# Self-driving robot for dosing sick tulips

## Who needs it, and why
- Bulb growers and their contractors, who order single machines.
- Virus-sick tulips must be killed before they infect the field. Today people walk the beds to find them.
- The robot straddles a bed, drives itself, finds sick plants and gives each a dose of herbicide.

## The field
- Planted strip 1,150 mm wide. Two bare paths, 300 mm wide, at 1,800 mm centres.
- Over the strip, no hard part lower than 500 mm. Soft guards may brush the leaves.
- Mean ground pressure at most 30 kPa.
- Rain, mud, day and night. No mains in the field.

## Work
- 1 km/h without stopping, with up to one sick plant per metre.
- 0.2 ml per plant, within 10 mm, at 250 to 450 mm above the soil.
- Liquid for 20,000 doses.
- 12 hours' work, then ready again within 10 minutes at the field's edge.
- 230 V, rated at 4.7 kW, so that it can also be tested indoors from a 32 A IEC 60309 outlet.

## Transport
- At most 4.1 m long, 2.5 m wide, 1.7 m high and 1,350 kg.
- Climbs a 1 in 5 trailer ramp by itself. Vertical jolts to 2 g.

## Safety and care
- Stops for people and at a touch of its bumpers. Stop functions to ISO 13849-1, PL d.
- Bumpers bear a 1 kN push at mid height, anywhere along their contact faces.
- Refilling and daily cleaning need no tools.

## Making
- 30 a year.
- The maker is a welding and sheet-metal firm with one assembly team. It has no press tools or closed moulds.

# The design

## What the bed and the paths demand

The machine is a bridge: it stands on two narrow paths and everything else stays above the crop. At 1 km/h it moves 0.28 m/s, so one sick plant per metre leaves 3.6 s for each.

The hardest drive case is a turn on the spot. At 1,200 kg (11.8 kN), with 1.1 m of ground contact and a friction of 0.8, turning takes 0.8 × 11.8 × 1.1 / (4 × 1.8) = 1.44 kN per side. Soft soil adds about 0.88 kN.

## Tracks, not wheels

Four wheels 230 mm wide, each with about 200 mm of contact, would press a 1,350 kg machine into the soil at 72 kPa. Two rubber belts of 230 mm over 1.1 m give 26 kPa at that limit, and 23 kPa at 1,200 kg.

A geared motor in line with the drive wheel would reach deep into the crop, as it is over 600 mm long. So both motors lie across the body above the plants, and a roller chain leads down to each wheel.

Each 1.1 kW motor gives 7.4 N·m; through 42:1 and a 19:14 chain, with losses, that is 390 N·m at the wheel, and 620 at peak. The turn needs 2.32 kN × 0.143 m = 332 N·m; the 1 in 5 ramp, with the same soil drag, needs 292. Top speed is 25 rpm × 0.9 m = 0.37 m/s. The chain pulls 8 kN at peak and breaks at 60.

The wheel turns on a 35 mm shaft in two flange bearings. Only the inner one locates it, because the welded cheeks can't hold their spacing closely enough for two. The rear roller turns the tight belt through 65 degrees: 5.3 kN of belt gives 5.7 kN on the roller. It therefore has two tapered roller bearings, rated 28 kN static each, where the others have ball bearings.

## An engine for the night shift

At an estimated mean of 1.5 kW, 12 hours take 18 kWh. Charging that in 10 minutes needs 108 kW, which a field doesn't have, and a spare battery would weigh about 120 kg. A 6 kVA diesel generator set wins. Its drum, 276 mm inside and 310 long, holds 18.5 litres, of which about 16 lie between filler and outlet. The alternator plugs into an IEC 60309 inlet, so a mains lead can take its place indoors.

A fan blows 0.3 m³/s up through the engine deck; 5.5 kW of heat warms that air by about 15 K.

## One needle that stays over the plant

A row of fixed nozzles at 20 mm pitch would need 58 valves and couldn't follow the plants' height. Stopping at each plant would lose the pace. One needle on three slides does both jobs.

The cameras look down in the middle bay, 1.39 m ahead of the needle at mid stroke, which leaves 5 s to judge a picture. Down, dose and up take about 1.4 s, in which the machine advances 0.39 m; the lengthwise slide has 600 mm. A move across the whole strip takes about 1.1 s, so a plant needs 2.5 s.

- **Lengthwise:** about 25 kg at 5 m/s² plus 25 N of friction needs 150 N. The 400 W servo gives 240. One shaft drives both belts, so the beam can't skew. One guide block floats sideways by 1 mm, because the aluminium beam grows 0.5 mm more than the steel frame in 25 K.
- **Cross:** 7.4 kg at 5 m/s² plus 20 N needs 57 N, against 72. The 50 × 80 × 6 beam sags 0.09 mm under 73 N of head.
- **Needle:** a spring lifts the slide when power fails. At the bottom it pulls 37.9 N against 13.2 N of weight, so the linear motor holds 24.7 N of its rated 25.

Neither gantry slide has a brake. Rubber buffers on screwed steel angles catch them: ½ × 7.4 × 1.5² = 8.3 J across and 12.7 J lengthwise, the latter on two buffers. Whether one buffer takes 8.3 J isn't shown; its maker's figures must settle that.

The dose leaves through a 1 mm bore in 30 ms: 6.7 ml/s, or 8.5 m/s, from a line held at 1.5 bar.

## Frame and skins for thirty a year

The frame is S235 square tube, sawn, welded in a jig and hot-dip galvanised, with 10 mm holes to vent closed lengths for the zinc. Taking 250 kg in the front bay, 0.76 m ahead of the front legs, each 60 × 60 × 5 sill sees 932 N·m on 16.8 cm³: 55 MPa, or 111 in a 2 g jolt, against 235.

Doors, hatch, bonnet and roof are folded 2.5 mm aluminium, light enough for gas struts. The corners are faceted in too many directions to fold. They are drawn from ASA sheet over one-sided tools, which suits this volume and needs no closed mould; it asks for large edge radii and sloped recesses. Rollers and drive shafts are turned from C45. The gantry's feet, carriage and needle holder are milled aluminium.

## What is bought

Generator, gearmotors, belts, chains, bearings, linear guides, servos, valve, pump, cameras, lamps and electronics come ready made. We make one circuit board, which switches valve, pump, brakes and lamps.

## Stopping for people

Fourteen ultrasonic sensors, four radars, four bumper pads, three stop buttons and a switch at each of the four lids report to one safety relay. Its contacts cut the drives' torque and let the track brakes close, whatever the computer does.

## Leads and hoses

Looms run along both sides to two steel cabinets behind the doors. The gantry's moving leads and the dosing hose pass through two energy chains, of 75 and 100 mm radius. Each door's sensor lead hangs in a loop at the hinge.

## Building and service

Frame first, then bulkhead, track units, gearmotors and chains, front bay, gantry, cameras and cabinets. Guards, bumpers and roof follow, then doors, hatch and covers; the bonnet comes last. Each belt goes on with its idler drawn in, and an M20 screw tensions it. Quarter-turn latches open all four lids by hand: fuel and liquid are under the bonnet, and the needle is reached through the hatch.

## Check against the brief

The front bumper's thicker tube and the pads on the rear bumper's ends, asked for below, and the chain guards asked for under the weak spots aren't in the model that follows yet, nor are the touch bars and deeper contact pads that may be needed; all of them hold up its release.

- **Size:** met; 3.65 × 2.24 × 1.53 m, lids shut.
- **Mass:** met; 1,200 kg.
- **Paths:** met; 230 mm belts at 1,800 mm.
- **Driving itself and finding sick plants:** to be tested in the field; the belts leave 35 mm of path on each side for steering.
- **Clear height:** met; 568 mm under the bumper bolts. Rubber guards hang lower.
- **Ground pressure:** met; 23 kPa.
- **Strip and plant height:** met; the needle covers 1,300 mm and reaches from 581 down to 181 mm.
- **Speed:** met; 0.37 m/s available.
- **One plant per metre:** to be tested; 2.5 s worked out, 3.6 allowed.
- **Dose and 10 mm placing:** to be tested.
- **20,000 doses:** met; 5 litres, less 0.2 left under the dip tube, give 24,000, and the vessel has room for more.
- **12 hours:** to be tested; about 16 estimated.
- **Ready in 10 minutes:** to be tested.
- **Electrical load:** met; 4.7 kW at full rated load. A turn draws 24 A with the gantry parked, under the 25 A breaker.
- **Ramp:** met; 292 of 390 N·m.
- **2 g jolts:** to be tested.
- **Bumper push:** missed at the front, to be tested at the rear; a rear lug sees 95 MPa, against 235. Welded to the rear bumper's 2.5 mm face alone, it would also bend that: even over 140 mm, twice the lug's width, 60 N·m makes 410 MPa. So each rear lug stands between two 2.5 mm ribs, welded into the bumper's folds; they are 83 mm deep beside the lug and see 10 MPa. The front bumper's corners are folded from 5 mm: at the end of their pads 1 kN has a lever of 55 mm, which makes 110 MPa over their height of 120 mm, where 2.5 mm sheet would see 440. But 1 kN near the front bumper's end puts 1.75 kN on the nearer lug, which is welded to the tube's 2 mm back wall, 45 mm from its lower edge and 73 from its upper. Even held firmly at both edges and over 140 mm, that wall sees 320 MPa, and up to 390 with the twist from a push 14 mm above the lug; the tube needs a 3 mm wall, which would see up to 175, then the push test.
- **PL d, and stopping for people:** PL d must first be worked out for each stop function, from its channels, its parts' failure rates and its diagnostics; then both are to be tested on the finished machine.
- **Stop at a touch:** missed at the rear bumper's ends, not shown on the pads: they are 10 mm thick, and at 1 km/h the machine runs on 28 mm in each 0.1 s before its brakes bite. Its stopping distance and the force on a leg must be worked out, and the pads must give further than that distance. A pad wraps each of the front bumper's welded corners too, as a bare corner would push a leg without stopping. The rear bumper's ends stand up to 84 mm out behind the covers and swing sideways in a turn, but are bare. Each needs a pad, and must then bear 1 kN: its end plate must be 5 mm thick instead of 2.5, which sees 170 MPa even if only a strip 50 mm wide and 144 high carries the push.
- **Rain, mud and night work:** to be tested.
- **Care without tools:** met for refilling; to be tested for cleaning, as the camera lenses are reached past the cabinets and the chains must rinse clean with their guards on.
- **30 a year:** needs no press tools or closed moulds, but isn't shown for one assembly team; the hours for each machine must be worked out against a thirtieth of the team's year.

Weak spots: the needle motor has almost no margin while it holds at the bottom; its heating over a whole cycle, with the spring's tolerance, must be worked out before release. The chains run open in the dirt, so they are the sealed type. Open, they can also draw in a hand, which I don't accept and count as missed: each needs a fixed guard round chain and sprockets, though mud will be slower to wash out. Still to be worked out is how that guard divides to go on, as the chain runs 15 mm from the cross tube and 18 from the inner bearing, whose set screws must stay in reach, and how it follows the gearmotor up its jack bolts. The front pads span only the middle 1.7 m; radars, not touch, guard the track paths. They must be shown to stop the machine short of a person lying there; if they can't, each track needs a touch bar ahead of it and one behind, as the rear pad spans only 1.6 m.

design.py (build123d, millimetres) builds the pieces and their assembly, and ends with product, the parts list, where each made piece names the folder of its shop programs. Its other words: bodies: what moves as one, the first standing still; joins: how the copies of a body hold; joints: a tree, each at 0 in the pose drawn; stops: copies that meet at the end of a range; loops: pins that close a linkage; couples: gears, screws, belts and cables; followers: pushed along until they touch; rolls: how it runs on the floor; springs: their two ends; cables: drawn only; order: each copy with the way it comes from, and how far; show: about six seconds of the product at work; along: threaded on before the wire is fixed; yearly: how many are made in a year; spec: the ratings, loads, sizes and flows of such a product; drives: what moves each axis; tools: tool points with their payload; tolerances: datums, sizes and fits that matter, by piece. Part 1 of 7:

FILE: design.py
"""X runs across the machine to its right, y toward the nose, z up; the origin lies on the ground under the middle of the side doors."""

from contextlib import contextmanager
from functools import cache
from math import acos, atan2, cos, degrees, dist, hypot, pi, radians, sin, sqrt, tan
from typing import NamedTuple

from build123d import *


X, Y, Z = Vector(1, 0, 0), Vector(0, 1, 0), Vector(0, 0, 1)
SIDES = {"left": -1, "right": 1}
CLEAR = {3: 3.4, 4: 4.5, 5: 5.5, 6: 6.6, 8: 9, 10: 11, 12: 13.5, 14: 15.5, 16: 17.5, 20: 21}
PITCH = {3: 0.5, 4: 0.7, 5: 0.8, 6: 1, 8: 1.25, 10: 1.5, 12: 1.75, 16: 2, 20: 2.5}

# ---------------------------------------------------------------- body sizes
WEDGE = 2  # roof and creases rise toward the tail
ROOF_Z, ROOF_X, ROOF_REAR = 1468, 820, -1653
ROOF = Plane((0, 0, ROOF_Z), x_dir=X, z_dir=(0, sin(radians(WEDGE)), cos(radians(WEDGE))))
DOOR_X, DOOR_Y, SEAM, GAP = 1025, 640, 6, 2
COVER_Y = DOOR_Y + SEAM
DOOR_SECTION = [(ROOF_X + GAP, 0), (860, 0), (DOOR_X, -198), (DOOR_X, -798), (835, -984)]  # x, and height over the roof plane
HATCH_SECTION = [(-1713, 1528), (-1799, 1430), (-1998, 815), (-1975, 807.5)]
BONNET_BENDS, BONNET_SLOPES, BONNET_R = (700, 985), (15, 24), 600
PANEL_T, PANEL_R, LIP = 2.5, 4, 22  # aluminium lids and roof
WALL, ROUND, BONNET_PLAY = 4, 32, 0.5  # white covers: wall, edge radius, and the gap under the bonnet
SIDE_FLAT_Y, SIDE_R, SIDE_TAPER = 720, 700, 20  # the front covers sweep in toward the nose
NOSE_Y, NOSE_R, NOSE_Z, FRONT_LOW_Z = 1505, 2340, 725, 365
NOSE_X, NOSE_WALL = 600, 5  # seam between the nose panel and the corner covers
RECESS, RECESS_R, HEAD_LAMP_AT, HEAD_LAMP_RISE = 12, 14, (755, 1345, 1000), 14
TAIL_LAMP_AT, TAIL_STOP_V, TAIL_SENSOR_V = (900, 1060), 243, -228
TAIL_LAMP_STUDS, HEAD_LAMP_STUDS = (-140, 140), (-45, 45)
SENSOR_Z, DOOR_SENSORS_Y, REAR_SENSOR_Y, FRONT_SENSORS_Y, NOSE_SENSOR_X = 840, (289, -461), -1605, (985, 1295), 450
EXHAUST_AT, EXHAUST_HOLE, EXHAUST_D, EXHAUST_SPIGOT = (820, 455), 86, 30, 42  # the outlet stands free in the left front cover's bevel, with 15 of air all round
OUTLET_D, OUTLET_SET_BACK, OUTLET_PROUD, OUTLET_BRACKET = 56, 30, 26, (80, 8, 12)  # width, thickness and bend radius of its bracket on the sill
FRONT_STOP_Z, STATION_Y, START_Z, KEY_Z = 990, -1400, 1100, 1020  # stop button in the nose; start button and key switch in the right rear cover
DRAIN_D, ARCH_DRAIN_AT, FLOOR_DRAIN_AT = 10, (-847, 531), (1000, -1723)  # two small holes in each rear cover's underside
RADAR_ALONG, RADAR_SCREW = 78, 30  # a safety radar under each corner tube watches the wheel path
TAIL_RADAR_AT, TAIL_RADAR_SPLAY, RADAR_PLATE = (900, -1860), 20, (160, 110, 6)  # two more look back and outward through the rear covers, 110 degrees wide
SENSOR_HOLE, STOP_HOLE = 18.5, 22.5  # M18 sensors; IEC 60947 22 mm buttons
ANTENNA_Y, GNSS_Y, ANTENNA_HOLE = 211, (450, -1450), 18.5  # satellite antennas
FRONT_BUMPER, FRONT_BUMPER_CORNER, FRONT_BUMPER_Z, FRONT_BUMPER_PROUD, FRONT_BUMPER_SPAN = (30, 120, 2), 6, 658, 41, 40
REAR_BUMPER_SECTION, BUMPER_T = [(-2003, 803), (-2003, 775), (-2072, 756), (-2096, 624), (-2000, 612)], 2.5
CONTACT_T, FRONT_CONTACT, REAR_CONTACT = 10, (37, 106), (1610, 120)  # each bumper's face is a switching pad that stops all drives at a touch; degrees or length, and height
LEAD_HOLE, FRONT_LEAD_ANGLE, REAR_LEAD_X = 10, 11, 785  # the pads' leads pass through the bumpers behind them
WRAP_BACK, WRAP_LEGS, WRAP_TURN, WRAP_R, WRAP_T = 34, (25, 44, 85), 60, 12, 5  # a welded corner wraps each end of the front bumper into the cover
WRAP_CONTACT, WRAP_LEADS = 47, (0, -45)  # the free leg of the corner's pad, which ends short of the cover; its lead runs inside the bumper to the front pad
FRONT_LUG_X, REAR_LUG_X, LUG_W, LUG_T, REAR_RIB_Y = 330, 500, 70, 8, -2006
SKIRT_PLAN, SKIRT_LOW, SKIRT_T, SKIRT_SCREWS, SKIRT_LIP = [(715, 575), (715, 1258), (727, 1270)], 255, 2, [(693, 900), (693, 1226)], (815, 1240)
FLAP_W, FLAP_T, FLAP_ALONG, FLAP_SCREWS = 190, 2, 101, (-60, 60)  # where the skirt sweeps in over the crop it is a rubber flap, which the plants push aside
CURTAIN, CURTAIN_SCREWS_X, CURTAIN_SCREW_Z = (1060, 215, 4), (-450, -150, 150, 450), 605

# ---------------------------------------------------------------- lids
HINGE_RISE, HINGE_HOLE_U, HINGE_HOLE_W = 5, 20, 18
DOOR_HINGES, HATCH_HINGES, BONNET_HINGES = (-385, 385), (-415, 415), (-650, 0, 650)
DOOR_LATCH_Z, HATCH_LATCH_Z, BONNET_LATCH_Y, LATCH_HOLE = 738, 887, 1290, 22.5
KEEPER_GAP, KEEPER_W, KEEPER_END, KEEPER_BUFFER, BUFFER = 24, 90, 20, (-28, -34), (20, 25)  # the latch squeezes the buffer by 1
KEEPER_SWITCH = (29, -40)  # a switch in each keeper stops all drives when its lid is opened
SWITCH_NOSE, ACTUATOR = 6, (30, 4)  # it reads a coded actuator on the lid, and stands back so that a lid that falls shut meets only the buffer
STRUT_SHUT, LONG_STROKE, SHORT_STROKE, EYE_W, EYE_STANDOFF, STRUT_LUG_T = 480, 165, 95, 8, 25, 8  # struts of doors and hatch
DOOR_STRUTS, HATCH_STRUTS, BONNET_STRUTS = (575, -600), (-742, 742), (-400, 400)  # along each hinge line
DOOR_STRUT_DROP, HATCH_STRUT_DROP, BONNET_STRUT_DROP = 185, 170, 78
RIB_T, RIB_DEPTH, RIB_TIP, RIB_EYE = 4, 45, 10, 12  # a rib at each strut carries its 27 N m across the folds: a door's latch sinks by 2.5 of the 9 that it has
DOOR_RIB_ENDS, HATCH_RIB_ENDS = (6, 150), (34, 30)  # from the hinge line, and short of the lower edge
GUTTER, GUTTER_T = (36, 1040, 32), 1.5  # keeps the rain from the doors' hinge gaps off the cabinets
CROSS_GUTTER, CROSS_GUTTER_L, CROSS_GUTTER_DROP = (30, 15, 2), 1700, 26  # a stock channel under the hinge gaps of bonnet and hatch; it spills at its ends, outside the motors or into the rear gutters
REAR_GUTTER, REAR_GUTTER_NOTCH = (50, 1044, 45), (50, 30)  # under the seams beside the rear roof, over the gantry's rails

# ---------------------------------------------------------------- frame
BIG, SMALL, LEG = (60, 60, 5), (40, 40, 3), (100, 60, 5)  # EN 10219 hollow sections
RIVET_NUT = {4: (6, 10), 5: (7, 12), 6: (9, 14)}  # outside and length; they take the screws in tube walls and sheet
CRUSH, CRUSH_PLAY = {6: (12, 7), 8: (12, 9), 10: (16, 11)}, 0.5  # outside and bore of the sleeve round a bolt through a hollow section
VENT = 10  # every closed length is vented for the zinc bath
FRAME_X, SILL_Z, PORTAL_Y, KNEE, CROSS_Z = 820, 610, 600, 60, 730
SILL_TOP, SILL_LOW, FRAME_IN, FRAME_OUT = SILL_Z + 30, SILL_Z - 30, FRAME_X - 30, FRAME_X + 30
TAIL_Y, CORNER_Y, NOSE_TUBE_Y, DECK_TUBE_Y = -1960, 1118, 1380, 900
NOSE_TUBE_X = FRAME_X - (NOSE_TUBE_Y - CORNER_Y)
RAIL_X, RAIL_ENDS, WAIST_X, WAIST_Z, LOW_RAIL_Z, WAIST_END, TAIL_TOP_Y = 730, (625, -1640), 770, 1220, 800, -1750, -1605
FRONT_TUBE_Y, FRONT_TUBE_Z, FRONT_TUBE_X, SHORT_POST_X, BRACE_TOP_Z, KNEE_BRACE = 1370, 840, 665, 510, 1230, 260
ROOF_SCREWS_Y = (550, 200, -200, -550, -730, -1150, -1560)
BULKHEAD_X, BULKHEAD_T, BULKHEAD_SCREWS_X = 745, 1.5, (-650, -220, 220, 650)
CABLE_WAY, CABLE_WAY_AT = (92, 63, 12), (686, 856.5)
LOOM_RING, LOOM_RING_AT, TRUNK_RINGS_Y, REAR_RINGS_Y = 80, (75, 53), (-400, 0, 400), (-950, -1250)
DUCT, TOP_DUCT, BRACE_DUCT, DUCT_SCREW = 40, 1380, 740, 50
DECK_T, DECK_TOP, DECK_EARTH, OIL_DRAIN = 6, 630, (-470, 1270), (60, 70)
FAN_CORD, CLIP_SCREW, CLIP_RISE, CORD_X, CORD_Y, DECK_CLIPS_Y = 7, 14, 5.5, 0, 1290, (1010, 1230)  # the fan's cord is clipped down, 130 or more from the exhaust pipe
BAY_FAN_X, BAY_FAN_D, BAY_FAN_SCREW = -190, 260, 110  # blows 0.3 m3/s up through the deck: 5.5 kW warm the bay by 15 K
GRILLE, GRILLE_HOLE, GRILLE_SCREW, BAY_GRILLE_AT = (150, 16), 112, 62, (-540, 1215)
TAB_W, TAB_T, TAB_R, TAB_FLANGE, TAB_HOLE, BOND_NUT = 50, 6, 6, 55, 38, 13.5
TAB_BORE, COVER_WASHER, BOND_BOSS, NOSE_NUT_PITCH = 14, (23, 4), 24, 100  # a cover is set by 3 each way and clamped steel on steel under DIN 6340 washers; the tabs twist as it warms
LONG_TAB, SHORT_TAB, NOSE_TAB, NOSE_TAB_X, BRACE_TAB_Y = 310, 170, 105, 385, 900
REAR_TABS_LOW, REAR_TABS_HIGH, FRONT_TABS_Y = (-980, -1230, -1480), (-950, -1275, -1600), (1010, 1200)
HANGER_W, HANGER_T, SOCKET_X, SOCKET_Z, SOCKET_SCREWS = 50, 8, -150, 1215, (-110, 110)
FOAM, SHORT_FOAM, FOAM_PITCH, BULKHEAD_FOAM_Z = (700, 200, 36), 450, 50, (990, 1191)

# ---------------------------------------------------------------- tracks
GAUGE, BELT_W, BELT_BODY, BELT_LUG, BELT_PITCH, BELT_CORD = 1800, 230, 22, 16, 60, 11.2
WHEEL_R, WHEEL_TEETH, TOOTH_R, TOOTH_T, DISC_T, DISC_WINDOWS = 132, 15, 151, 20, 10, 5
AXLE_Z = WHEEL_R + BELT_BODY + BELT_LUG
DRIVE_Y, ROLLERS_Y, ROLLER_D, ROLLER_W = 520, (320, 95, -130, -355, -580), 110, 44
ROLLER_Z = AXLE_Z - WHEEL_R + ROLLER_D / 2
TOP_ROLLER, TOP_ROLLER_D = (-45, 325), 84
IDLER_Y, IDLER_D = -638, 140  # above the last road roller; drawn 60 in, it gives the belt 75 of slack, and the horns need 67 to pass
BEARING_6204, SEAT_PRESS, SHOULDER, SEAL_W = (20, 47, 14), 0.02, 3, 5  # a 35 x 47 x 5 shaft seal lies outside each bearing
SEAT_DEPTH, SHIM = BEARING_6204[2] + SEAL_W, 1  # what goes between galvanised cheeks is cut SHIM short at each end, and shimmed to suit
TAPER_T, CONE_W, CUP_W = 15.25, 14, 12  # ISO 355 tapered roller bearing 30204, in the rear end rollers; bore and outside are the 6204's
CUP_BORE, CUP_ANGLE, CONE_RIB = 37.3, 13, 33
CUP_DEPTH = SEAL_W + TAPER_T  # its cone lies where a 6204 would, and its cup a little deeper
AXLE, SPACER_D, OUTER_SPACER_D, SPACER_NOSE = 20, 28, 35, 1.5
AXLE_BOLTS = {"Axle bolt": (210, 65), "Idler axle bolt": (180, 52)}  # length and thread; they clamp the spacers, so their lock nuts are tightened to 150 N m only
SPACER_BORE = AXLE + 0.1  # centres each seal's running face on the bolt's plain shank
BEAM_W, BEAM_T, CHEEK_T, BEAM_TOP, BEAM_WEB = 180, 6, 8, 215, (-470, 360)
BEAM_IN = BEAM_W / 2 - CHEEK_T
CHEEK_LOW, CHEEK_ARCH, LOBE_R, LOBE_W = 52, 80, 40, (60, 150)  # the lower edge dips round each road roller's bolt; a lobe's width at its tip and its root
CHEEK_NOSE, CHEEK_BROW, CHEEK_NECK, ROLLER_LUG_R, ROLLER_LUG_FOOT = 615, 250, 370, 34, 116  # the cheek's head round the drive bearing, and its lug for the top roller
FLANGE_W, FLANGE_EAR, FLANGE_SPAN, FLANGE_T, FLANGE_H, FLANGE_BORE, FLANGE_BOLT = 90, 31, 130, 15, 34, 16, 14  # UCFL207 two-bolt flange unit
FLANGE_RING, FLANGE_RING_D, SHAFT_WAY = (1.5, 44.4), 48, 50  # its UC207 ring is 42.9 wide; the shaft's hole in the cheek
RING_SCREW, RING_SCREW_Z, RING_SCREW_ANGLES = (6, 8), FLANGE_RING[1] - 6, (120, 240)
SHAFT_D, HUB_D, END_WASHER_D, KEY, WHEEL_KEY, CHAIN_KEY, KEY_DEPTH = 35, 70, 50, (10, 8), 80, 44.7, 5  # DIN 6885 keys
HUB_L, HUB_PLAY, HUB_KEYWAY = 142, 0.08, SHAFT_D / 2 + KEY[1] - KEY_DEPTH + 0.3
HUB_SPACER, RING_END = (45, 36, BEAM_W / 2 + FLANGE_RING[0] - HUB_L / 2), BEAM_W / 2 + FLANGE_RING[1]  # outside, bore and length between hub and inner bearing
RING_FLOAT, SHAFT_PROUD = 5, 8  # the outer bearing stands free of the shaft's collar and short of its end, and takes its place from the welded cheek
COLLAR_D, COLLAR_L, COLLAR_ROOT, COLLAR_EDGE = HUB_SPACER[0], HUB_SPACER[2] - RING_FLOAT, 0.8, 0.5  # the wheel's shoulder on the shaft
GUIDE, GUIDE_T, GUIDE_Y, ROLLER_WINDOW = (160, 80), 4, (BEAM_WEB[0], 85), (54, 76)  # the box on the beam in which the idler's fork slides; the top roller dips into it
FORK_H, FORK_T, FORK_PLAY, FORK_Y, FORK_TIP, FORK_TAPER, YOKES_Y = 74, 10, 1, (IDLER_Y - 38, 20), 64, 170, (-545, -10)
FORK_IN = GUIDE[0] / 2 - GUIDE_T - FORK_PLAY - FORK_T
FORK_CHAMFER = GUIDE_T  # as large as the guide's inside bends: the fork has its 1 each side and 2 on top, and bears on flats
TENSION_Z, TENSION_T, TENSION_SCREW, FORK_TIE_H = BEAM_TOP + FORK_H / 2, 20, 180, 50
LEG_X, LEGS_Y, LEG_BEAM, LEG_LOW, TIE_Z, GUSSET = 740, (360, -500), (40, 70, 5), 130, 400, 110
SCREEN_Z, SCREEN_T, SCREEN_SCREWS_Z = (150, 540), 2, (230, 480)
PAD, PAD_X, PAD_T, LEG_FLANGE_T, PAD_HOLES = (190, 170), 755, 20, 12, [(x, y) for x in (-68, 68) for y in (-58, 58)]
CHAIN_PITCH, CHAIN_LINKS, CHAIN_TEETH, CHAIN_W, SPROCKET_L = 25.4, 66, (14, 19), 16.2, 45  # ISO 606 16B-1 breaks at 60 kN; it pulls 5.1 kN, 8 at peak
CHAIN_ROLLER, CHAIN_PLATE = 15.9, (21, 3)
CHAIN_R = [CHAIN_PITCH / 2 / sin(pi / n) for n in CHAIN_TEETH]
SPROCKET_HUB = (SPROCKET_L - CHAIN_W) / 2  # on each side of the wheel sprocket's teeth
SPROCKET_X = GAUGE / 2 - RING_END - SPROCKET_HUB - CHAIN_W
MOTOR_Y, MOTOR_FOOT, MOTOR_SHAFT, MOTOR_SHAFT_L, GEAR_RATIO = 740, 115, 30, 60, 42
MOTOR_Z = AXLE_Z + sqrt(((CHAIN_LINKS - sum(CHAIN_TEETH) / 2) / 2 * CHAIN_PITCH) ** 2 - (MOTOR_Y - DRIVE_Y) ** 2)
MOTOR_FEET = [(x, y) for x in (-200, -45) for y in (-68, 68)]  # from the shaft's shoulder
CRADLE_W, CRADLE_T, CRADLE_R, CRADLE_Z, CRADLE_X = 210, 10, 12, 600, SPROCKET_X - 122.5

# ---------------------------------------------------------------- front bay
GENSET_Y, GENSET_AXIS, MOUNT_H, GENSET_FEET = 1120, 160, 30, [(-357, -105), (-357, 105), (120, -150), (120, 150)]
SHIELD_X, SHIELD_W, SHIELD_Y, SHIELD_TOP, SHIELD_T, SHIELD_FOOT = -590, 220, (968, 1160), 785, 1.5, 30
SHIELD_SCREWS = [(SHIELD_X + dx, y) for dx in (-70, 70) for y in (SHIELD_Y[0] - 18, SHIELD_Y[1] + 18)]
SILENCER_SCREWS, TAIL_PIPE, TAIL_PIPE_END = [(-665, 1020), (-665, 1110)], (-742, 1034), 600
BATTERY, BATTERY_X, TRAY_T, STRAP_T, STRAP_W, STRAP_FOOT, STRAP_SCREW, STRAP_Y = (180, 76, 168), -180, 4, 2, 16, 30, 108, 26
BATTERY_POST = 72, -26, BATTERY[2] + 14
MAT, BATTERY_SEAT = (170, 20, 4), 3.5  # the battery is pressed into four rubber strips
STRAP_INSIDE = BATTERY[0] / 2 + 0.3, BATTERY_SEAT + BATTERY[2]
TANK_D, TANK_L, TANK_T, TANK_BACK_T, TANK_X, TANK_Z, TANK_EAR, FILLER_V, OUTLET_V = 280, 310, 2, 4, 330, 1135, 165, 70, -115
BREATHER_AT = (50, 118)  # above the filler's lip, so that the air over the fuel can leave as it swells
VESSEL_AT, VESSEL_FEET, VESSEL_H, LID_D, LID_T, LID_PCD, LID_PORTS = (510, 1075), 90, 490, 230, 12, 204, [(-20, 45), (40, -40)]
VESSEL_BORE, GASKET_T, GASKET_SEAT, DIP_TUBE, NECK_D, NECK_AT = 168, 2, 1.6, 475, 40, (-35, -30)  # gasket, dip tube and neck
COLUMN_AT, COLUMN_FEET, PUMP_AT, PUMP_FEET = (365, 1265), 60, (700, 1025), (-65, 65)

# ---------------------------------------------------------------- detection bay and cabinets
CAMERA_BEAM, CAMERAS_X, CAMERA_SCREWS = (40, 40, 3), (-430, 0, 430), (-22, 22)
LAMPS_Y = (480, 230, -230, -480, -800, -1680)
CABINET, CABINET_Z, CABINET_T, CABINET_RIM, CABINET_SCREW_Y = (700, 500, 180), 1010, 2, 28, 300
ENTRY, ENTRIES_U, ENTRY_V, ENTRY_SCREW, CABINET_FAN_H = (220, 50), (-150, 150), -140, 122, 41
LID_SCREWS, LID_GAP, LID_SEAL = [(u, s * 241) for u in (-330, 0, 330) for s in (-1, 1)], 2, (10, 3)  # the foam seal is squeezed from 3 to LID_GAP
PLATE_U, PLATE_V, PLATE_TOP, PLATE_SCREWS = 320, (-92, 198), 16, [(u, v) for u in (-305, 305) for v in (-78, 184)]
DEVICE_V, DEVICE_EAR, EARTH_AT, LID_EARTH = 70, 16, (-265, -70), (280, -160)
# name: width, height, depth, and where each copy hangs along the back wall
POWER_DEVICES = {"Breaker": (72, 90, 70, (-280,)), "Contactor": (45, 80, 90, (-215, -165)), "Inverter": (75, 150, 150, (-95, -10)),
                 "Supply 48 V": (110, 125, 150, (92,)), "Supply 24 V": (110, 125, 150, (212,)), "Battery converter": (40, 125, 115, (296,))}
CONTROL_DEVICES = {"Servo drive": (45, 150, 110, (-295, -245, -195)), "Bus buffer": (50, 150, 130, (-142,)), "Safety relay": (68, 100, 115, (-77,)),
                   "Sonar unit": (45, 100, 115, (-15,)), "Router": (45, 130, 100, (35,)), "Computer": (90, 200, 150, (108,))}
PLUG_ROWS, PLUG_PITCH = {"Safety relay": 4}, 11  # the others have three rows
BOARD, BOARD_T, BOARD_AT, BOARD_HOLES, BOARD_POST = (150, 100), 1.6, (240, 40), [(x, y) for x in (-70, 70) for y in (-45, 45)] + [(-30, -29), (30, -29)], 12
STANDOFF_D = 4.2
BOARD_TERMINALS = ("supply", "valve", "pump", "left brake", "right brake", "stop", "head lamps", "tail lamps", "fan", "start", "computer")
TERMINAL_PITCH, TERMINAL_V = 12, -44

# ---------------------------------------------------------------- gantry
BED, BED_X, BED_Y, BED_PADS_Y, BED_PAD, BED_SCREW_X, BED_SCREWS = (100, 12), 800, (-1890, -730), (-780, -1330, -1860), (100, 60, 8), 767, (-15, 15)
BED_SHIM, BED_SLOT, RAIL_FLOAT = 2, 4, 1  # the beds are levelled on shims and set parallel in slots; the left carriage floats sideways
BED_TOP = SILL_TOP + BED_PAD[2] + BED_SHIM + BED[1]
RAIL_H, BLOCK_H, BLOCK_L, BLOCK_HOLES, BLOCK_THREAD, RAIL_PITCH = 15, 28, 61.4, [(a, b) for a in (-13, 13) for b in (-13, 13)], 5, 60  # HGR15 rail and block
LONG_RAIL_L, CROSS_RAIL_L, RAIL_HOLE_ZONE = 710, 1420, 0.2
LONG_RAIL_X, LONG_MID, LONG_TRAVEL, CROSS_TRAVEL, NEEDLE_TRAVEL = 828, -1260, 600, 1300, 400
LONG_BELT_X, SHAFT_Y, LONG_IDLER_Y, LINE_SHAFT_D, PILLOW_HOLES, IDLER_SCREWS = 775, -1800, -790, 20, (-40, 40), (-14, 14)
PULLEY_TEETH, PULLEY_R, PULLEY_W, TIMING_W, TIMING_T = 30, 23.25, 21, 16, 1.75  # AT5
PULLEY_RATIO, PULLEY_HUB, SLEEVE_L, DIMPLE = 360 / (PULLEY_TEETH * 5), 11, 28, (5.2, 3)
HUB_SCREW_Z = (PULLEY_W + PULLEY_HUB) / 2
COUPLING, COUPLING_X, COUPLING_BORE, SERVO_SHAFT = (45, 46), -864, 17, (14, 29)  # an Oldham coupling takes up to 3 of offset between servo and line shaft
SHAFT_Z = BED_TOP + BLOCK_H
SERVO_X, SERVO_HOLES, SERVO_PILOT, SERVO_PLATE_T = -899, [(a, b) for a in (-18.5, 18.5) for b in (-18.5, 18.5)], 40, 6  # 60 mm planetary flange
FOOT, FOOT_X, FOOT_SEAT, BEAM_BOLTS_X, CLAMP_SCREWS, CLAMP_HOLE = (60, 70, 40), 819, 21, (812, 836), (-14, 14), 31
CROSS_BEAM, CROSS_BEAM_R, CROSS_BEAM_L, CROSS_PULLEY_X, BRIDGE_T, BRIDGE_H, BRIDGE_SLOT = (50, 80, 6), 8, 1698, 750, 4, 44, 6
CROSS_BEAM_TOP = SHAFT_Z + FOOT[2] + CROSS_BEAM[1]
CROSS_BELT_Z, CARRIAGE_Z = CROSS_BEAM_TOP + SLEEVE_L / 2, CROSS_BEAM_TOP + BLOCK_H
TROUGH_X, TROUGH_W, TROUGH_Z, TROUGH_T, TROUGH_SCREWS_X, SIDE_SCREW_Z = (-720, 940), 100, 785, 2, (-660, -220, 220, 660, 780), 755  # tray, trough and arm carry the energy chains
LINK, LINK_END, LINK_SCREWS, LONG_BEND, CROSS_BEND = (64, 26), 40, (-15, 15), 75, 100  # a link's width and height, an end bracket's length, the chains' radii
LONG_CHAIN_X, LONG_CHAIN_Y, CROSS_CHAIN_Y, CROSS_CHAIN_X = 900, 52, 72, -15  # where their end brackets stand at mid stroke, about the beam and the head
CHAIN_TRAY_Y, CHAIN_TRAY_T, CHAIN_TRAY_Z = (-1620, -720), 3, TROUGH_Z - 2 * LONG_BEND
ARM_W, ARM_TOP, ARM_SCREWS, ARM_SCREW_Z, HEAD_WINDOW = 76, TROUGH_Z + 2 * CROSS_BEND, (-8, 25), 945, (24, 4, 872)
BEAM_AT, HEAD_AT = LONG_MID, 0
HEAD_W, HEAD_T, HEAD_Y, HEAD_DEPTH, HEAD_Z, CARRIAGE_T, CHEEK_SCREWS_Z, CARRIAGE_SCREWS = 100, 8, -40, 78, (610, 1155), 10, (635, 885, 1135), (0, 32)
MOTOR_U, GUIDE_U, ROD_Y, STATOR_SCREWS_Z, GUIDE_Z, HEAD_CAMERA_Z = -24, 24, -72, (785, 900), 795, (655, 685)
HEAD_LENS_Y = 24  # the lens stands below the head's back plate, and sees the needle's tip all through its stroke
GUIDE_HOLES, GUIDE_THREAD, SPOT_FACE = [(a, b) for a in (-10, 10) for b in (-10, 10)], 3.5, (6.5, 1)  # MGN12H block
HOLDER, HOLDER_Y, HOLDER_Z, HOLDER_SCREWS = (76, 22, 40), -61, 745, (-12.5, 12.5)
SPRING_D, SPRING_WIRE, SPRING_L, SPRING_FREE, SPRING_Y, SPRING_LOW, SPRING_POSTS = 30, 1.8, 396, 148, -104, HOLDER_Z + 5, (5, 6)
SPRING_HOOK = 11  # the end coils taper to small hooks
ABSORBER_D, ABSORBER_L, ABSORBER_STROKE, STATOR_GAP = 12, 58, 10, 4  # it catches the slide when the power fails, and stops it short of the motor
ABSORBER_MOUNT, ABSORBER_MOUNT_Z, ABSORBER_SCREWS = (18, 36, 30), 790, (-8, 8)
NEEDLE_D, NEEDLE_BORE, NEEDLE_L = 2, 1, 80
STOP_T, STOP_R, GANTRY_BUFFER, GANTRY_STUD = 8, 10, (30, 40), (8, 20)  # screwed angles with rubber buffers catch beam and head when they coast without power
RAIL_STOP_W, RAIL_STOP_FOOT, RAIL_STOP_SCREWS, RAIL_STOP_RISE = 60, 68, (32, 56), 100  # its buffer meets the beam just under the trough
CROSS_STOP, CROSS_STOP_SCREWS = (56, 65, 64), [(a, b) for a in (28, 48) for b in (-22, 22)]  # foot, upright and width
CROSS_STOP_BUFFER = (33, 90)  # off the beam's face and above its middle: level with the head's centre of mass, beside its back plate


# ================================================================ modelling helpers
def block(x0, x1, y0, y1, z0, z1, r=0, about=Axis.Z, mode=Mode.ADD):
    """A box between these bounds; r rounds its edges along one axis, or all of them with about=None."""
    box = Solid.make_box(x1 - x0, y1 - y0, z1 - z0, Plane((x0, y0, z0)))
    add(box.fillet(r, box.edges().filter_by(about) if about else box.edges()) if r else box, mode=mode)


def barrel(d, at, along, length, mode=Mode.ADD):
    add(Solid.make_cylinder(d / 2, length, Plane(at, z_dir=along)), mode=mode)


def holes(d, points, along, depth):
    add([Solid.make_cylinder(d / 2, depth, Plane(p, z_dir=along)) for p in points], mode=Mode.SUBTRACT)


def blind_threads(d, points, along, depth):
    """Tapped to depth; the drill goes five pitches deeper and leaves its point."""
    r, floor = (d - PITCH[d]) / 2, depth + 5 * PITCH[d]
    hole = Solid.revolve(half_section([(0, 0), (d / 2, 0), (d / 2, depth), (r, depth), (r, floor), (0, floor + 0.6 * r)]), 360, Axis.Z)
    add([Plane(p, z_dir=along) * hole for p in points], mode=Mode.SUBTRACT)


def outline(points, radii=None):
    """A face through points; radii rounds its corners, one number for each."""
    face = Face(Wire.make_polygon(points))
    for point, r in zip(points, radii or ()):
        if r:
            face = face.fillet_2d(r, [face.vertices().sort_by_distance(Vector(point))[0]])
    return face


def half_section(points):
    """The (radius, height) outline of a round piece, to revolve about Z."""
    return outline([(r, 0, z) for r, z in points])


def circle_of(d, count, start=0):
    return [(d / 2 * cos(radians(start + k * 360 / count)), d / 2 * sin(radians(start + k * 360 / count))) for k in range(count)]


def strip(points, t, r):
    """The section of a folded sheet: one face runs along points, the metal lies to their left, r is the inside radius of each bend."""
    points = [Vector(p) for p in points]
    ways = [(b - a).normalized() for a, b in zip(points, points[1:])]
    edges, ends = [], []
    for depth in (0, t):
        last = first = points[0] + Z.cross(ways[0]) * depth
        for corner, u, v, inside in zip(points[1:], ways, ways[1:], r if isinstance(r, tuple) else [r] * len(points)):
            turn = 1 if u.cross(v).Z > 0 else -1
            radius = inside + t if turn > 0 else inside
            centre = corner - u * radius * tan(radians(u.get_angle(v)) / 2) + Z.cross(u) * turn * radius
            a, m, b = (centre - Z.cross(w).normalized() * (turn * radius - depth) for w in (u, u + v, v))
            edges += [Edge.make_line(last, a), Edge.make_three_point_arc(a, m, b)]
            last = b
        ends.append((first, points[-1] + Z.cross(ways[-1]) * depth))
        edges.append(Edge.make_line(last, ends[-1][1]))
    return Face(Wire(edges + [Edge.make_line(a, b) for a, b in zip(*ends)]))


def lip(a, b, out, fold, height, t, r):
    """Folds the sheet's edge from a to b square toward fold, with a relief at each end; a and b lie on the outer face, out points off the sheet."""
    a, b, fold = Vector(a), Vector(b), Vector(fold).normalized()
    along = (b - a).normalized()
    out = along.cross(fold) * (1 if along.cross(fold).dot(Vector(out)) > 0 else -1)
    plane = Plane(a if out.cross(fold).dot(along) > 0 else b, x_dir=out, z_dir=out.cross(fold))
    length, root = (b - a).length, r + 2 * t
    add(plane * Solid.make_box(root + 5, t + 2, length + 2 * t, Plane((-root, -1, -t))), mode=Mode.SUBTRACT)
    extrude(plane * strip([(-root - 1, 0), (0, 0), (0, height)], t, r), length, dir=plane.z_dir)


def wrap(wheels, grow):
    """The taut loop round wheels (y, z, radius), listed anticlockwise, grow outside their rims; it lies in the XY plane."""
    rims = [(Vector(y, z), r + grow) for y, z, r in wheels]
    normals = [atan2((d - c).Y, (d - c).X) - acos((r - s) / (d - c).length) for (c, r), (d, s) in zip(rims, rims[1:] + rims[:1])]
    on = lambda k, a: rims[k][0] + Vector(cos(a), sin(a)) * rims[k][1]
    edges = []
    for k, (before, after) in enumerate(zip(normals[-1:] + normals, normals)):
        edges.append(Edge.make_three_point_arc(on(k, before), on(k, before + (after - before) % (2 * pi) / 2), on(k, after)))
        edges.append(Edge.make_line(on(k, after), on((k + 1) % len(rims), after)))
    return Wire(edges)


def band(wheels, inner, outer):
    return Face(wrap(wheels, outer), [wrap(wheels, inner)])


def frame_at(at, z=Z, x=None):
    return Location(Plane(Vector(at), x_dir=x, z_dir=z))


def across(v, side):
    """A point or direction of the right side, taken to that side."""
    v = Vector(v)
    return Vector(v.X * side, v.Y, v.Z)


def sided(place, side, flip="x"):
    """Where a piece of the right side lies on that side; flip names its own axes about which it is symmetric."""
    if side > 0:
        return place
    p = Plane(place)
    return frame_at(across(p.origin, -1), across(p.z_dir, -1) * (-1 if "z" in flip else 1), across(p.x_dir, -1) * (-1 if "x" in flip else 1))


def point(place, *local):
    return Plane(place).from_local_coords(Vector(*local))


def roof_z(y, below=0):
    return ROOF_Z - y * tan(radians(WEDGE)) - below / cos(radians(WEDGE))


def facet(a, b, c, inside):
    """The plane through three points, facing away from inside."""
    a = Vector(a)
    normal = (Vector(b) - a).cross(Vector(c) - a).normalized()
    return Plane(a, z_dir=normal if normal.dot(Vector(inside) - a) < 0 else -normal)


def meet(p, q, r):
    """The corner of three planes."""
    a, b, c = p.z_dir, q.z_dir, r.z_dir
    return (b.cross(c) * a.dot(p.origin) + c.cross(a) * b.dot(q.origin) + a.cross(b) * c.dot(r.origin)) / a.dot(b.cross(c))


def on_facet(plane, x=None, y=None, z=None):
    """The place on a facet with two given coordinates: Z points out, X is level."""
    at = meet(plane, *(Plane(axis * v, z_dir=axis) for axis, v in ((X, x), (Y, y), (Z, z)) if v is not None))
    return frame_at(at, plane.z_dir, Z.cross(plane.z_dir))


def carve(solid, planes, inset=0):
    for plane in planes:
        solid = solid.split(plane.offset(-inset), Keep.BOTTOM)
    return solid


def space(x0, x1, y0=-2400, y1=1800, z0=-300, z1=1800):
    return Solid.make_box(x1 - x0, y1 - y0, z1 - z0, Plane((x0, y0, z0)))


def drill_at(d, places, depth):
    """Holes through a cover at places on its outer face."""
    add([Solid.make_cylinder(d / 2, depth + 2, Plane(point(p, 0, 0, 1), z_dir=-Plane(p).z_dir)) for p in places], mode=Mode.SUBTRACT)


class Tube(NamedTuple):
    """A sawn hollow section from a to b; start and end are the normals of its cuts, if they aren't square."""
    section: tuple
    a: tuple
    b: tuple
    start: tuple = None
    end: tuple = None
    up: tuple = (0, 0, 1)

    @property
    def place(self):
        way = (Vector(self.b) - Vector(self.a)).normalized()
        return frame_at((Vector(self.a) + Vector(self.b)) / 2, Vector(self.up) - way * way.dot(Vector(self.up)), way)

    @property
    def length(self):
        return (Vector(self.b) - Vector(self.a)).length


def sleeved(d, points, way, section):
    """A bolt's way through a hollow section: its sleeve enters at points and stands on the far wall."""
    return [(CRUSH[d][0] + CRUSH_PLAY, points, way, section[2]), (CLEAR[d], points, way, section[1])]


def nut_seat(d):
    return RIVET_NUT[d][0]


def sawn(tube, drilled=(), vents=Z, corner=None):
    """A tube along X about its middle. drilled: (diameter, points in the machine, direction, depth)."""
    (w, h, wall), plane, half = tube.section, Plane(tube.place), tube.length / 2
    turned = lambda v: plane.to_local_coords(plane.origin + Vector(v)).normalized()
    with BuildPart() as part:
        with BuildSketch(Plane.YZ):
            RectangleRounded(w, h, corner or 2 * wall)
            RectangleRounded(w - 2 * wall, h - 2 * wall, (corner or 2 * wall) - wall, mode=Mode.SUBTRACT)
        extrude(amount=half + 2 * max(w, h), both=True)
        for end, normal in ((-1, tube.start), (1, tube.end)):
            normal = turned(normal) if normal else X
            split(bisect_by=Plane((end * half, 0, 0), z_dir=normal * (end if normal.X > 0 else -end)), keep=Keep.BOTTOM)
        if vents:
            holes(VENT, [X * x - vents * w for x in {max(half - h, 0), min(h - half, 0)}], vents, 2 * w)
        for d, points, way, depth in drilled:
            holes(d, [plane.to_local_coords(Vector(p)) for p in points], turned(way), depth)
    return part.part


# ================================================================ the white covers
def door_point(k, y):
    """Corner k of the door's section at y."""
    x, height = DOOR_SECTION[k]
    return Vector(x, y, roof_z(y, -height))


def door_facet(k):
    return facet(door_point(k, 0), door_point(k, 100), door_point(k + 1, 0), (0, 0, 900))


# Rear cover: a flared side, a shoulder, three tail facets and a bevelled underside round the track's arch.
REAR_IN, REAR_APEX, REAR_TOP = (900, -1300, 900), (1042, -873, 1404), (1106, -1727, 1434)
REAR_SIDE = facet(door_point(2, -COVER_Y), door_point(3, -COVER_Y), (1122, -1920, 600), REAR_IN)
TAIL_FACET = facet((ROOF_X, *HATCH_SECTION[1]), (ROOF_X, *HATCH_SECTION[2]), REAR_TOP, REAR_IN)
REAR_FACETS = [REAR_SIDE, TAIL_FACET,
               facet(door_point(2, -COVER_Y), REAR_APEX, door_point(1, -COVER_Y), REAR_IN),
               facet(REAR_APEX, door_point(1, -COVER_Y), REAR_TOP, REAR_IN),
               facet((ROOF_X, -COVER_Y, roof_z(-COVER_Y)), (ROOF_X, *HATCH_SECTION[0]), (920, -COVER_Y, roof_z(-COVER_Y) - 5), REAR_IN),
               facet((ROOF_X, *HATCH_SECTION[0]), (ROOF_X, *HATCH_SECTION[1]), (1106, -1690, 1452), REAR_IN),
               facet((1120, -1920, 603), (1118, -1895, 900), (ROOF_X, -2012, 772), REAR_IN),
               facet((1120, -1920, 630), (1118, -1875, 585), (ROOF_X, -2024, 520), REAR_IN),
               facet((1055, -1030, 355), (1120, -1920, 600), (ROOF_X, -1000, 185), REAR_IN),
               facet((1051, -975, 370), (1058, -1080, 370), (ROOF_X, -1000, 200), REAR_IN)]
REAR_ARCH = [-door_facet(3), facet((1033, -735, 680), (1052, -1000, 360), (ROOF_X, -715, 475), (1000, -600, 200))]
TAIL_LAMP = on_facet(TAIL_FACET, x=TAIL_LAMP_AT[0], z=TAIL_LAMP_AT[1])
TAIL_LAMP = frame_at(point(TAIL_LAMP, 0, 0, -RECESS), TAIL_FACET.z_dir, X - TAIL_FACET.z_dir * TAIL_FACET.z_dir.X)


def pocket(place, walls):
    """The planes of a recess whose floor is the XY plane of place; each wall is (direction, distance, slope)."""
    floor = Plane(place)
    planes = [-floor]
    for turn, distance, slope in walls:
        out = floor.x_dir * cos(radians(turn)) + floor.y_dir * sin(radians(turn))
        planes.append(Plane(floor.origin + out * distance, z_dir=out * sin(radians(slope)) - floor.z_dir * cos(radians(slope))))
    return planes


def recessed(core, room, walls, depth):
    """The core with rounded edges and a lamp's recess, depth under the outer face; the recess's floor and rim are blended."""
    body = core.solid().offset_3d([], ROUND - depth, kind=Kind.ARC)
    hollow = carve(room, walls, RECESS_R).offset_3d([], RECESS_R + depth, kind=Kind.ARC)
    skin, both = (body - hollow).solid(), (body.shell(), hollow.shell())
    return skin.fillet(RECESS_R + WALL - depth, [edge for edge in skin.edges() if all(shell.distance_to(edge @ 0.5) < 0.01 for shell in both)])


TAIL_RECESS = pocket(TAIL_LAMP, [(0, 30, 10), (75, 275, 40), (180, 32, 45), (285, 255, 40)])
TAIL_STOP, TAIL_SENSOR = TAIL_LAMP * Pos(0, TAIL_STOP_V), TAIL_LAMP * Pos(-4, TAIL_SENSOR_V)
REAR_SENSOR = on_facet(REAR_SIDE, y=REAR_SENSOR_Y, z=SENSOR_Z)
START_BUTTON, KEY_SWITCH = (on_facet(REAR_SIDE, y=STATION_Y, z=z) for z in (START_Z, KEY_Z))
DRAINS = [on_facet(-REAR_ARCH[1], y=ARCH_DRAIN_AT[0], z=ARCH_DRAIN_AT[1]), on_facet(REAR_FACETS[8], *FLOOR_DRAIN_AT)]


@cache
def rear_skin(depth):
    """The solid inside the right rear cover's skin, depth under its outer face."""
    core = carve(space(600, 1400, y1=-400), REAR_FACETS, ROUND) - carve(space(500, 1500), REAR_ARCH, ROUND).offset_3d([], 2 * ROUND, kind=Kind.ARC)
    return recessed(core, space(780, 1250, y1=-1550), TAIL_RECESS, depth)


def rear_cover(buttons):
    with BuildPart() as part:
        add(rear_skin(0))
        add(space(ROOF_X + GAP, 1200, y1=-COVER_Y), mode=Mode.INTERSECT)
        add(rear_skin(WALL), mode=Mode.SUBTRACT)
        drill_at(SENSOR_HOLE, [REAR_SENSOR, TAIL_SENSOR], WALL)
        drill_at(STOP_HOLE, buttons, WALL)
        drill_at(CLEAR[6], [TAIL_LAMP * Pos(0, v) for v in TAIL_LAMP_STUDS], WALL)
        drill_at(CLEAR[8], [TAIL_LAMP], WALL)
        drill_at(DRAIN_D, DRAINS, WALL)
    return part.part


def make_right_rear_cover():
    return rear_cover([TAIL_STOP, START_BUTTON, KEY_SWITCH])


def make_left_rear_cover():
    with BuildPart() as part:
        add(rear_cover([TAIL_STOP]).mirror(Plane.YZ))
    return part.part


# Bonnet line, and the front covers and nose that it lies on.
BONNET_LINE = [Vector(0, DOOR_Y + 2 * GAP, roof_z(DOOR_Y + 2 * GAP)), Vector(0, BONNET_BENDS[0], roof_z(BONNET_BENDS[0]))]
for end_y, slope in zip((BONNET_BENDS[1], NOSE_Y), BONNET_SLOPES):
    BONNET_LINE.append(BONNET_LINE[-1] + Vector(0, 1, -tan(radians(slope))) * (end_y - BONNET_LINE[-1].Y))
BONNET_FACETS = [Plane(a, x_dir=X, z_dir=X.cross(b - a)) for a, b in zip(BONNET_LINE, BONNET_LINE[1:])]
BONNET_SEAT = [plane.offset(-PANEL_T - BONNET_PLAY) for plane in BONNET_FACETS]

FRONT_IN, FRONT_APEX, FRONT_KINK = (700, 900, 900), (1010, 863, 1328), BONNET_LINE[2] + X * 745
SIDE_WAY = Vector(cos(radians(SIDE_TAPER)), sin(radians(SIDE_TAPER)), 0)
SIDE_CENTRE, NOSE_CENTRE = Vector(DOOR_X - SIDE_R, SIDE_FLAT_Y, 0), Vector(0, NOSE_Y - NOSE_R, 0)
FRONT_SIDE = Plane(SIDE_CENTRE + SIDE_WAY * SIDE_R, z_dir=SIDE_WAY)
FRONT_FACETS = [facet(door_point(2, COVER_Y), FRONT_APEX, door_point(1, COVER_Y), FRONT_IN),
                facet(door_point(1, COVER_Y), FRONT_APEX, FRONT_KINK, FRONT_IN),
                facet(FRONT_KINK, (1005, 890, 1312), (830, 1385, 1108), FRONT_IN),
                facet((200, 1497, 1055), (830, 1353, 1095), (200, 1415, 1178), FRONT_IN),
                facet((0, NOSE_Y, 1045), (200, NOSE_Y, 1045), (0, 1410, 1180), FRONT_IN)]
FRONT_ARCH = [-door_facet(3), facet((1022, 740, 625), (978, 975, 365), (840, 699, 447), (1000, 600, 200))]

FRONT_EDGE = [(COVER_Y - 40, 462), (690, 460), (815, FRONT_LOW_Z), (1281, FRONT_LOW_Z), (1336, NOSE_Z), (NOSE_Y, NOSE_Z)]  # the lower edge, seen from the side
FRONT_EDGE_R = (0, 60, 30, 30, 30, 0)
HEAD_LAMP_WAY = Vector(0.52, 0.85, 0).normalized()
HEAD_LAMP = frame_at(HEAD_LAMP_AT, HEAD_LAMP_WAY, HEAD_LAMP_WAY.cross(Z)) * Rot(0, 0, -HEAD_LAMP_RISE)
HEAD_RECESS = pocket(HEAD_LAMP, [(90, 22, 42), (270, 22, 42)])
FRONT_SENSORS = [on_facet(FRONT_SIDE, y=y, z=SENSOR_Z) for y in FRONT_SENSORS_Y]
EXHAUST = sided(on_facet(-FRONT_ARCH[1], y=EXHAUST_AT[0], z=EXHAUST_AT[1]), -1)
OUTLET = EXHAUST * Pos(0, 0, -OUTLET_SET_BACK)


def on_nose(x, z, radius=NOSE_R):
    way = Vector(x, sqrt(radius ** 2 - x ** 2), 0)
    return frame_at(NOSE_CENTRE + way + Z * z, way, Z.cross(way))


@cache
def front_skin(depth):
    """The solid inside the skin of the right half of the front, depth under its outer face."""
    bend = [SIDE_CENTRE + X.rotate(Axis.Z, SIDE_TAPER * k / 2) * (SIDE_R - ROUND) for k in range(3)]
    far, back = bend[2] + Z.cross(SIDE_WAY) * 700, Vector(-100, 500, 0)
    corners = [bend[2], far, Vector(back.X, far.Y, 0), back, Vector(bend[0].X, back.Y, 0), bend[0]]
    plan = Face(Wire([Edge.make_three_point_arc(*bend), *(Edge.make_line(a, b) for a, b in zip(corners, corners[1:]))]))
    core = Solid.extrude(plan.translate(Z * 250), Z * 1350) & Solid.make_cylinder(NOSE_R - ROUND, 1800, Plane(NOSE_CENTRE, x_dir=-Y, z_dir=Z))
    core = carve(core.solid(), FRONT_FACETS, ROUND) - carve(space(500, 1500), FRONT_ARCH, -ROUND)
    return recessed(core, space(560, 1200, y0=1000), HEAD_RECESS, depth)


def front_trim():
    """The corner cover seen from the side, drawn in XY: the router's line along the lower edge and under the bonnet."""
    upright = lambda y: Plane((0, y, 0), z_dir=Y)
    seat = [meet(Plane.YZ, *pair) for pair in zip([upright(NOSE_Y), *BONNET_SEAT[::-1]], [*BONNET_SEAT[::-1], upright(FRONT_EDGE[0][0])])]
    return outline(FRONT_EDGE + [(p.Y, p.Z) for p in seat], (*FRONT_EDGE_R, 0, BONNET_R - BONNET_PLAY, PANEL_R - BONNET_PLAY, 0))


def make_right_front_cover():
    with BuildPart() as part:
        add(front_skin(0))
        add(space(NOSE_X + 1, 1200, y0=COVER_Y), mode=Mode.INTERSECT)
        add(front_skin(WALL), mode=Mode.SUBTRACT)
        extrude(Plane.YZ * front_trim(), 1200, dir=X, mode=Mode.INTERSECT)
        drill_at(SENSOR_HOLE, FRONT_SENSORS, WALL)
        drill_at(CLEAR[6], [HEAD_LAMP * Pos(u, 0) for u in HEAD_LAMP_STUDS], WALL)
        drill_at(CLEAR[8], [HEAD_LAMP], WALL)
    return part.part


def make_left_front_cover():
    with BuildPart() as part:
        add(make_right_front_cover().mirror(Plane.YZ))
        drill_at(EXHAUST_HOLE, [EXHAUST], WALL)
    return part.part


NOSE_FRAME, FRONT_STOP = BONNET_SEAT[2], on_nose(0, FRONT_STOP_Z)


@cache
def nose_skin(depth):
    """The solid inside the nose panel's skin, in the frame of the bonnet that lies on it."""
    half = (front_skin(depth) & space(0, NOSE_X + 60, y0=1000, z0=500)).solid()
    return NOSE_FRAME.to_local_coords(half.fuse(half.mirror(Plane.YZ)).clean())


def make_nose_panel():
    """Its lower edge runs parallel to the bonnet, and dips behind the bumper."""
    low = NOSE_FRAME.to_local_coords(on_nose(NOSE_X, NOSE_Z).position).Z
    with BuildPart() as part:
        add(nose_skin(0))
        block(1 - NOSE_X, NOSE_X - 1, 300, 1000, low, 0, mode=Mode.INTERSECT)
        add(nose_skin(NOSE_WALL), mode=Mode.SUBTRACT)
        drill_at(SENSOR_HOLE, [Location(NOSE_FRAME).inverse() * on_nose(side * NOSE_SENSOR_X, SENSOR_Z) for side in (-1, 1)], NOSE_WALL + 1)
        drill_at(STOP_HOLE, [Location(NOSE_FRAME).inverse() * FRONT_STOP], NOSE_WALL + 1)
    return part.part


# ================================================================ doors, hatch, bonnet and roof
def lid_frame(at, out):
    """A lid's frame on its hinge line: X runs out over the lid, Y up from the roof, and it opens about Z."""
    return frame_at(ROOF.from_local_coords((*at, HINGE_RISE)), out.cross(ROOF.z_dir), out)


DOOR_FRAME, HATCH_FRAME, BONNET_FRAME = lid_frame((ROOF_X, 0), X), lid_frame((0, ROOF_REAR), -ROOF.y_dir), lid_frame((0, DOOR_Y + GAP), ROOF.y_dir)
HATCH_FACE = facet((0, *HATCH_SECTION[1]), (1, *HATCH_SECTION[1]), (0, *HATCH_SECTION[2]), (0, 0, 900))
DOOR_LATCH = on_facet(door_facet(2), y=0, z=DOOR_LATCH_Z)
HATCH_LATCH, BONNET_LATCH = on_facet(HATCH_FACE, x=0, z=HATCH_LATCH_Z), on_facet(BONNET_FACETS[2], x=0, y=BONNET_LATCH_Y)
DOOR_SENSORS = [on_facet(door_facet(2), y=y, z=SENSOR_Z) for y in DOOR_SENSORS_Y]


def hinge_holes(frame, hinges, leaf):
    """Screw places on the sheet under the moving (1) or fixed (-1) leaves."""
    return [frame_at(point(frame, leaf * HINGE_HOLE_U, -HINGE_RISE, w + dw), ROOF.z_dir) for w in hinges for dw in (-HINGE_HOLE_W, HINGE_HOLE_W)]


def make_right_door():
    with BuildPart() as part:
        section = Plane(ROOF.origin, x_dir=X, z_dir=-ROOF.y_dir) * strip(DOOR_SECTION[::-1], PANEL_T, PANEL_R)
        extrude(section, DOOR_Y + 50, both=True)
        add(space(0, 1200, -DOOR_Y, DOOR_Y), mode=Mode.INTERSECT)
        for k in (1, 2, 3):
            for end in (-1, 1):
                a, b = door_point(k, end * DOOR_Y), door_point(k + 1, end * DOOR_Y)
                clear = (b - a).normalized() * (LIP - 6)
                lip(a + clear, b - clear, Y * end, -door_facet(k).z_dir, LIP, PANEL_T, PANEL_R)
        drill_at(CLEAR[5], hinge_holes(DOOR_FRAME, DOOR_HINGES, 1), PANEL_T)
        drill_at(SENSOR_HOLE, DOOR_SENSORS, PANEL_T)
        drill_at(LATCH_HOLE, [DOOR_LATCH], PANEL_T)
    return part.part


def make_left_door():
    with BuildPart() as part:
        add(make_right_door().mirror(Plane.YZ))
    return part.part


def make_hatch():
    half, start = ROOF_X - GAP, ROOF.from_local_coords((0, ROOF_REAR - GAP, 0))
    with BuildPart() as part:
        section = [(start.Y, start.Z), (HATCH_SECTION[0][0], roof_z(HATCH_SECTION[0][0])), *HATCH_SECTION[1:]]
        extrude(Plane.YZ * strip(section, PANEL_T, PANEL_R), half, both=True)
        for side in (-1, 1):
            a, b = Vector(side * half, *HATCH_SECTION[1]), Vector(side * half, *HATCH_SECTION[2])
            clear = (b - a).normalized() * (LIP - 6)
            lip(a + clear, b - clear, X * side, -HATCH_FACE.z_dir, LIP, PANEL_T, PANEL_R)
        drill_at(CLEAR[5], hinge_holes(HATCH_FRAME, HATCH_HINGES, 1), PANEL_T)
        drill_at(LATCH_HOLE, [HATCH_LATCH], PANEL_T)
    return part.part


def rib(lid, section, ends):
    """Stitch welded inside a lid, in the lid's frame. section: the lid's outer face from its hinge down; a hole lets the strut's pin through."""
    frame = Plane(lid.frame)
    flat = lambda p: Vector(*tuple(frame.to_local_coords(p))[:2])
    points = [Vector(ends[0], -HINGE_RISE), *map(flat, section)]
    ways = [(b - a).normalized() for a, b in zip(points, points[1:])]
    points[-1] -= ways[-1] * ends[1]
    inward = [(u + v).cross(Z) / (1 + u.dot(v)) for u, v in zip(ways[:1] + ways, ways + ways[-1:])]
    skin, tip, edge = ([p + way * (PANEL_T + depth) for p, way in zip(points, inward)] for depth in (0, RIB_TIP, RIB_DEPTH))
    folds = len(points) - 2
    with BuildPart() as part:
        with BuildSketch():
            add(outline([*skin, tip[-1], edge[-1] - ways[-1] * RIB_DEPTH, *edge[-2::-1]], (0, *[PANEL_R + 1] * folds, 0, 0, 20, *[8] * folds)))
            with Locations(flat(next(lid.eyes())[1])):
                Circle(RIB_EYE / 2, mode=Mode.SUBTRACT)
        extrude(amount=RIB_T / 2, both=True)
    return part.part


def make_door_rib():
    return rib(LIDS[1], [door_point(k, 0) for k in range(1, len(DOOR_SECTION))], DOOR_RIB_ENDS)


def make_hatch_rib():
    return rib(LIDS[2], [Vector(0, HATCH_SECTION[0][0], roof_z(HATCH_SECTION[0][0])), *(Vector(0, *p) for p in HATCH_SECTION[1:3])], HATCH_RIB_ENDS)
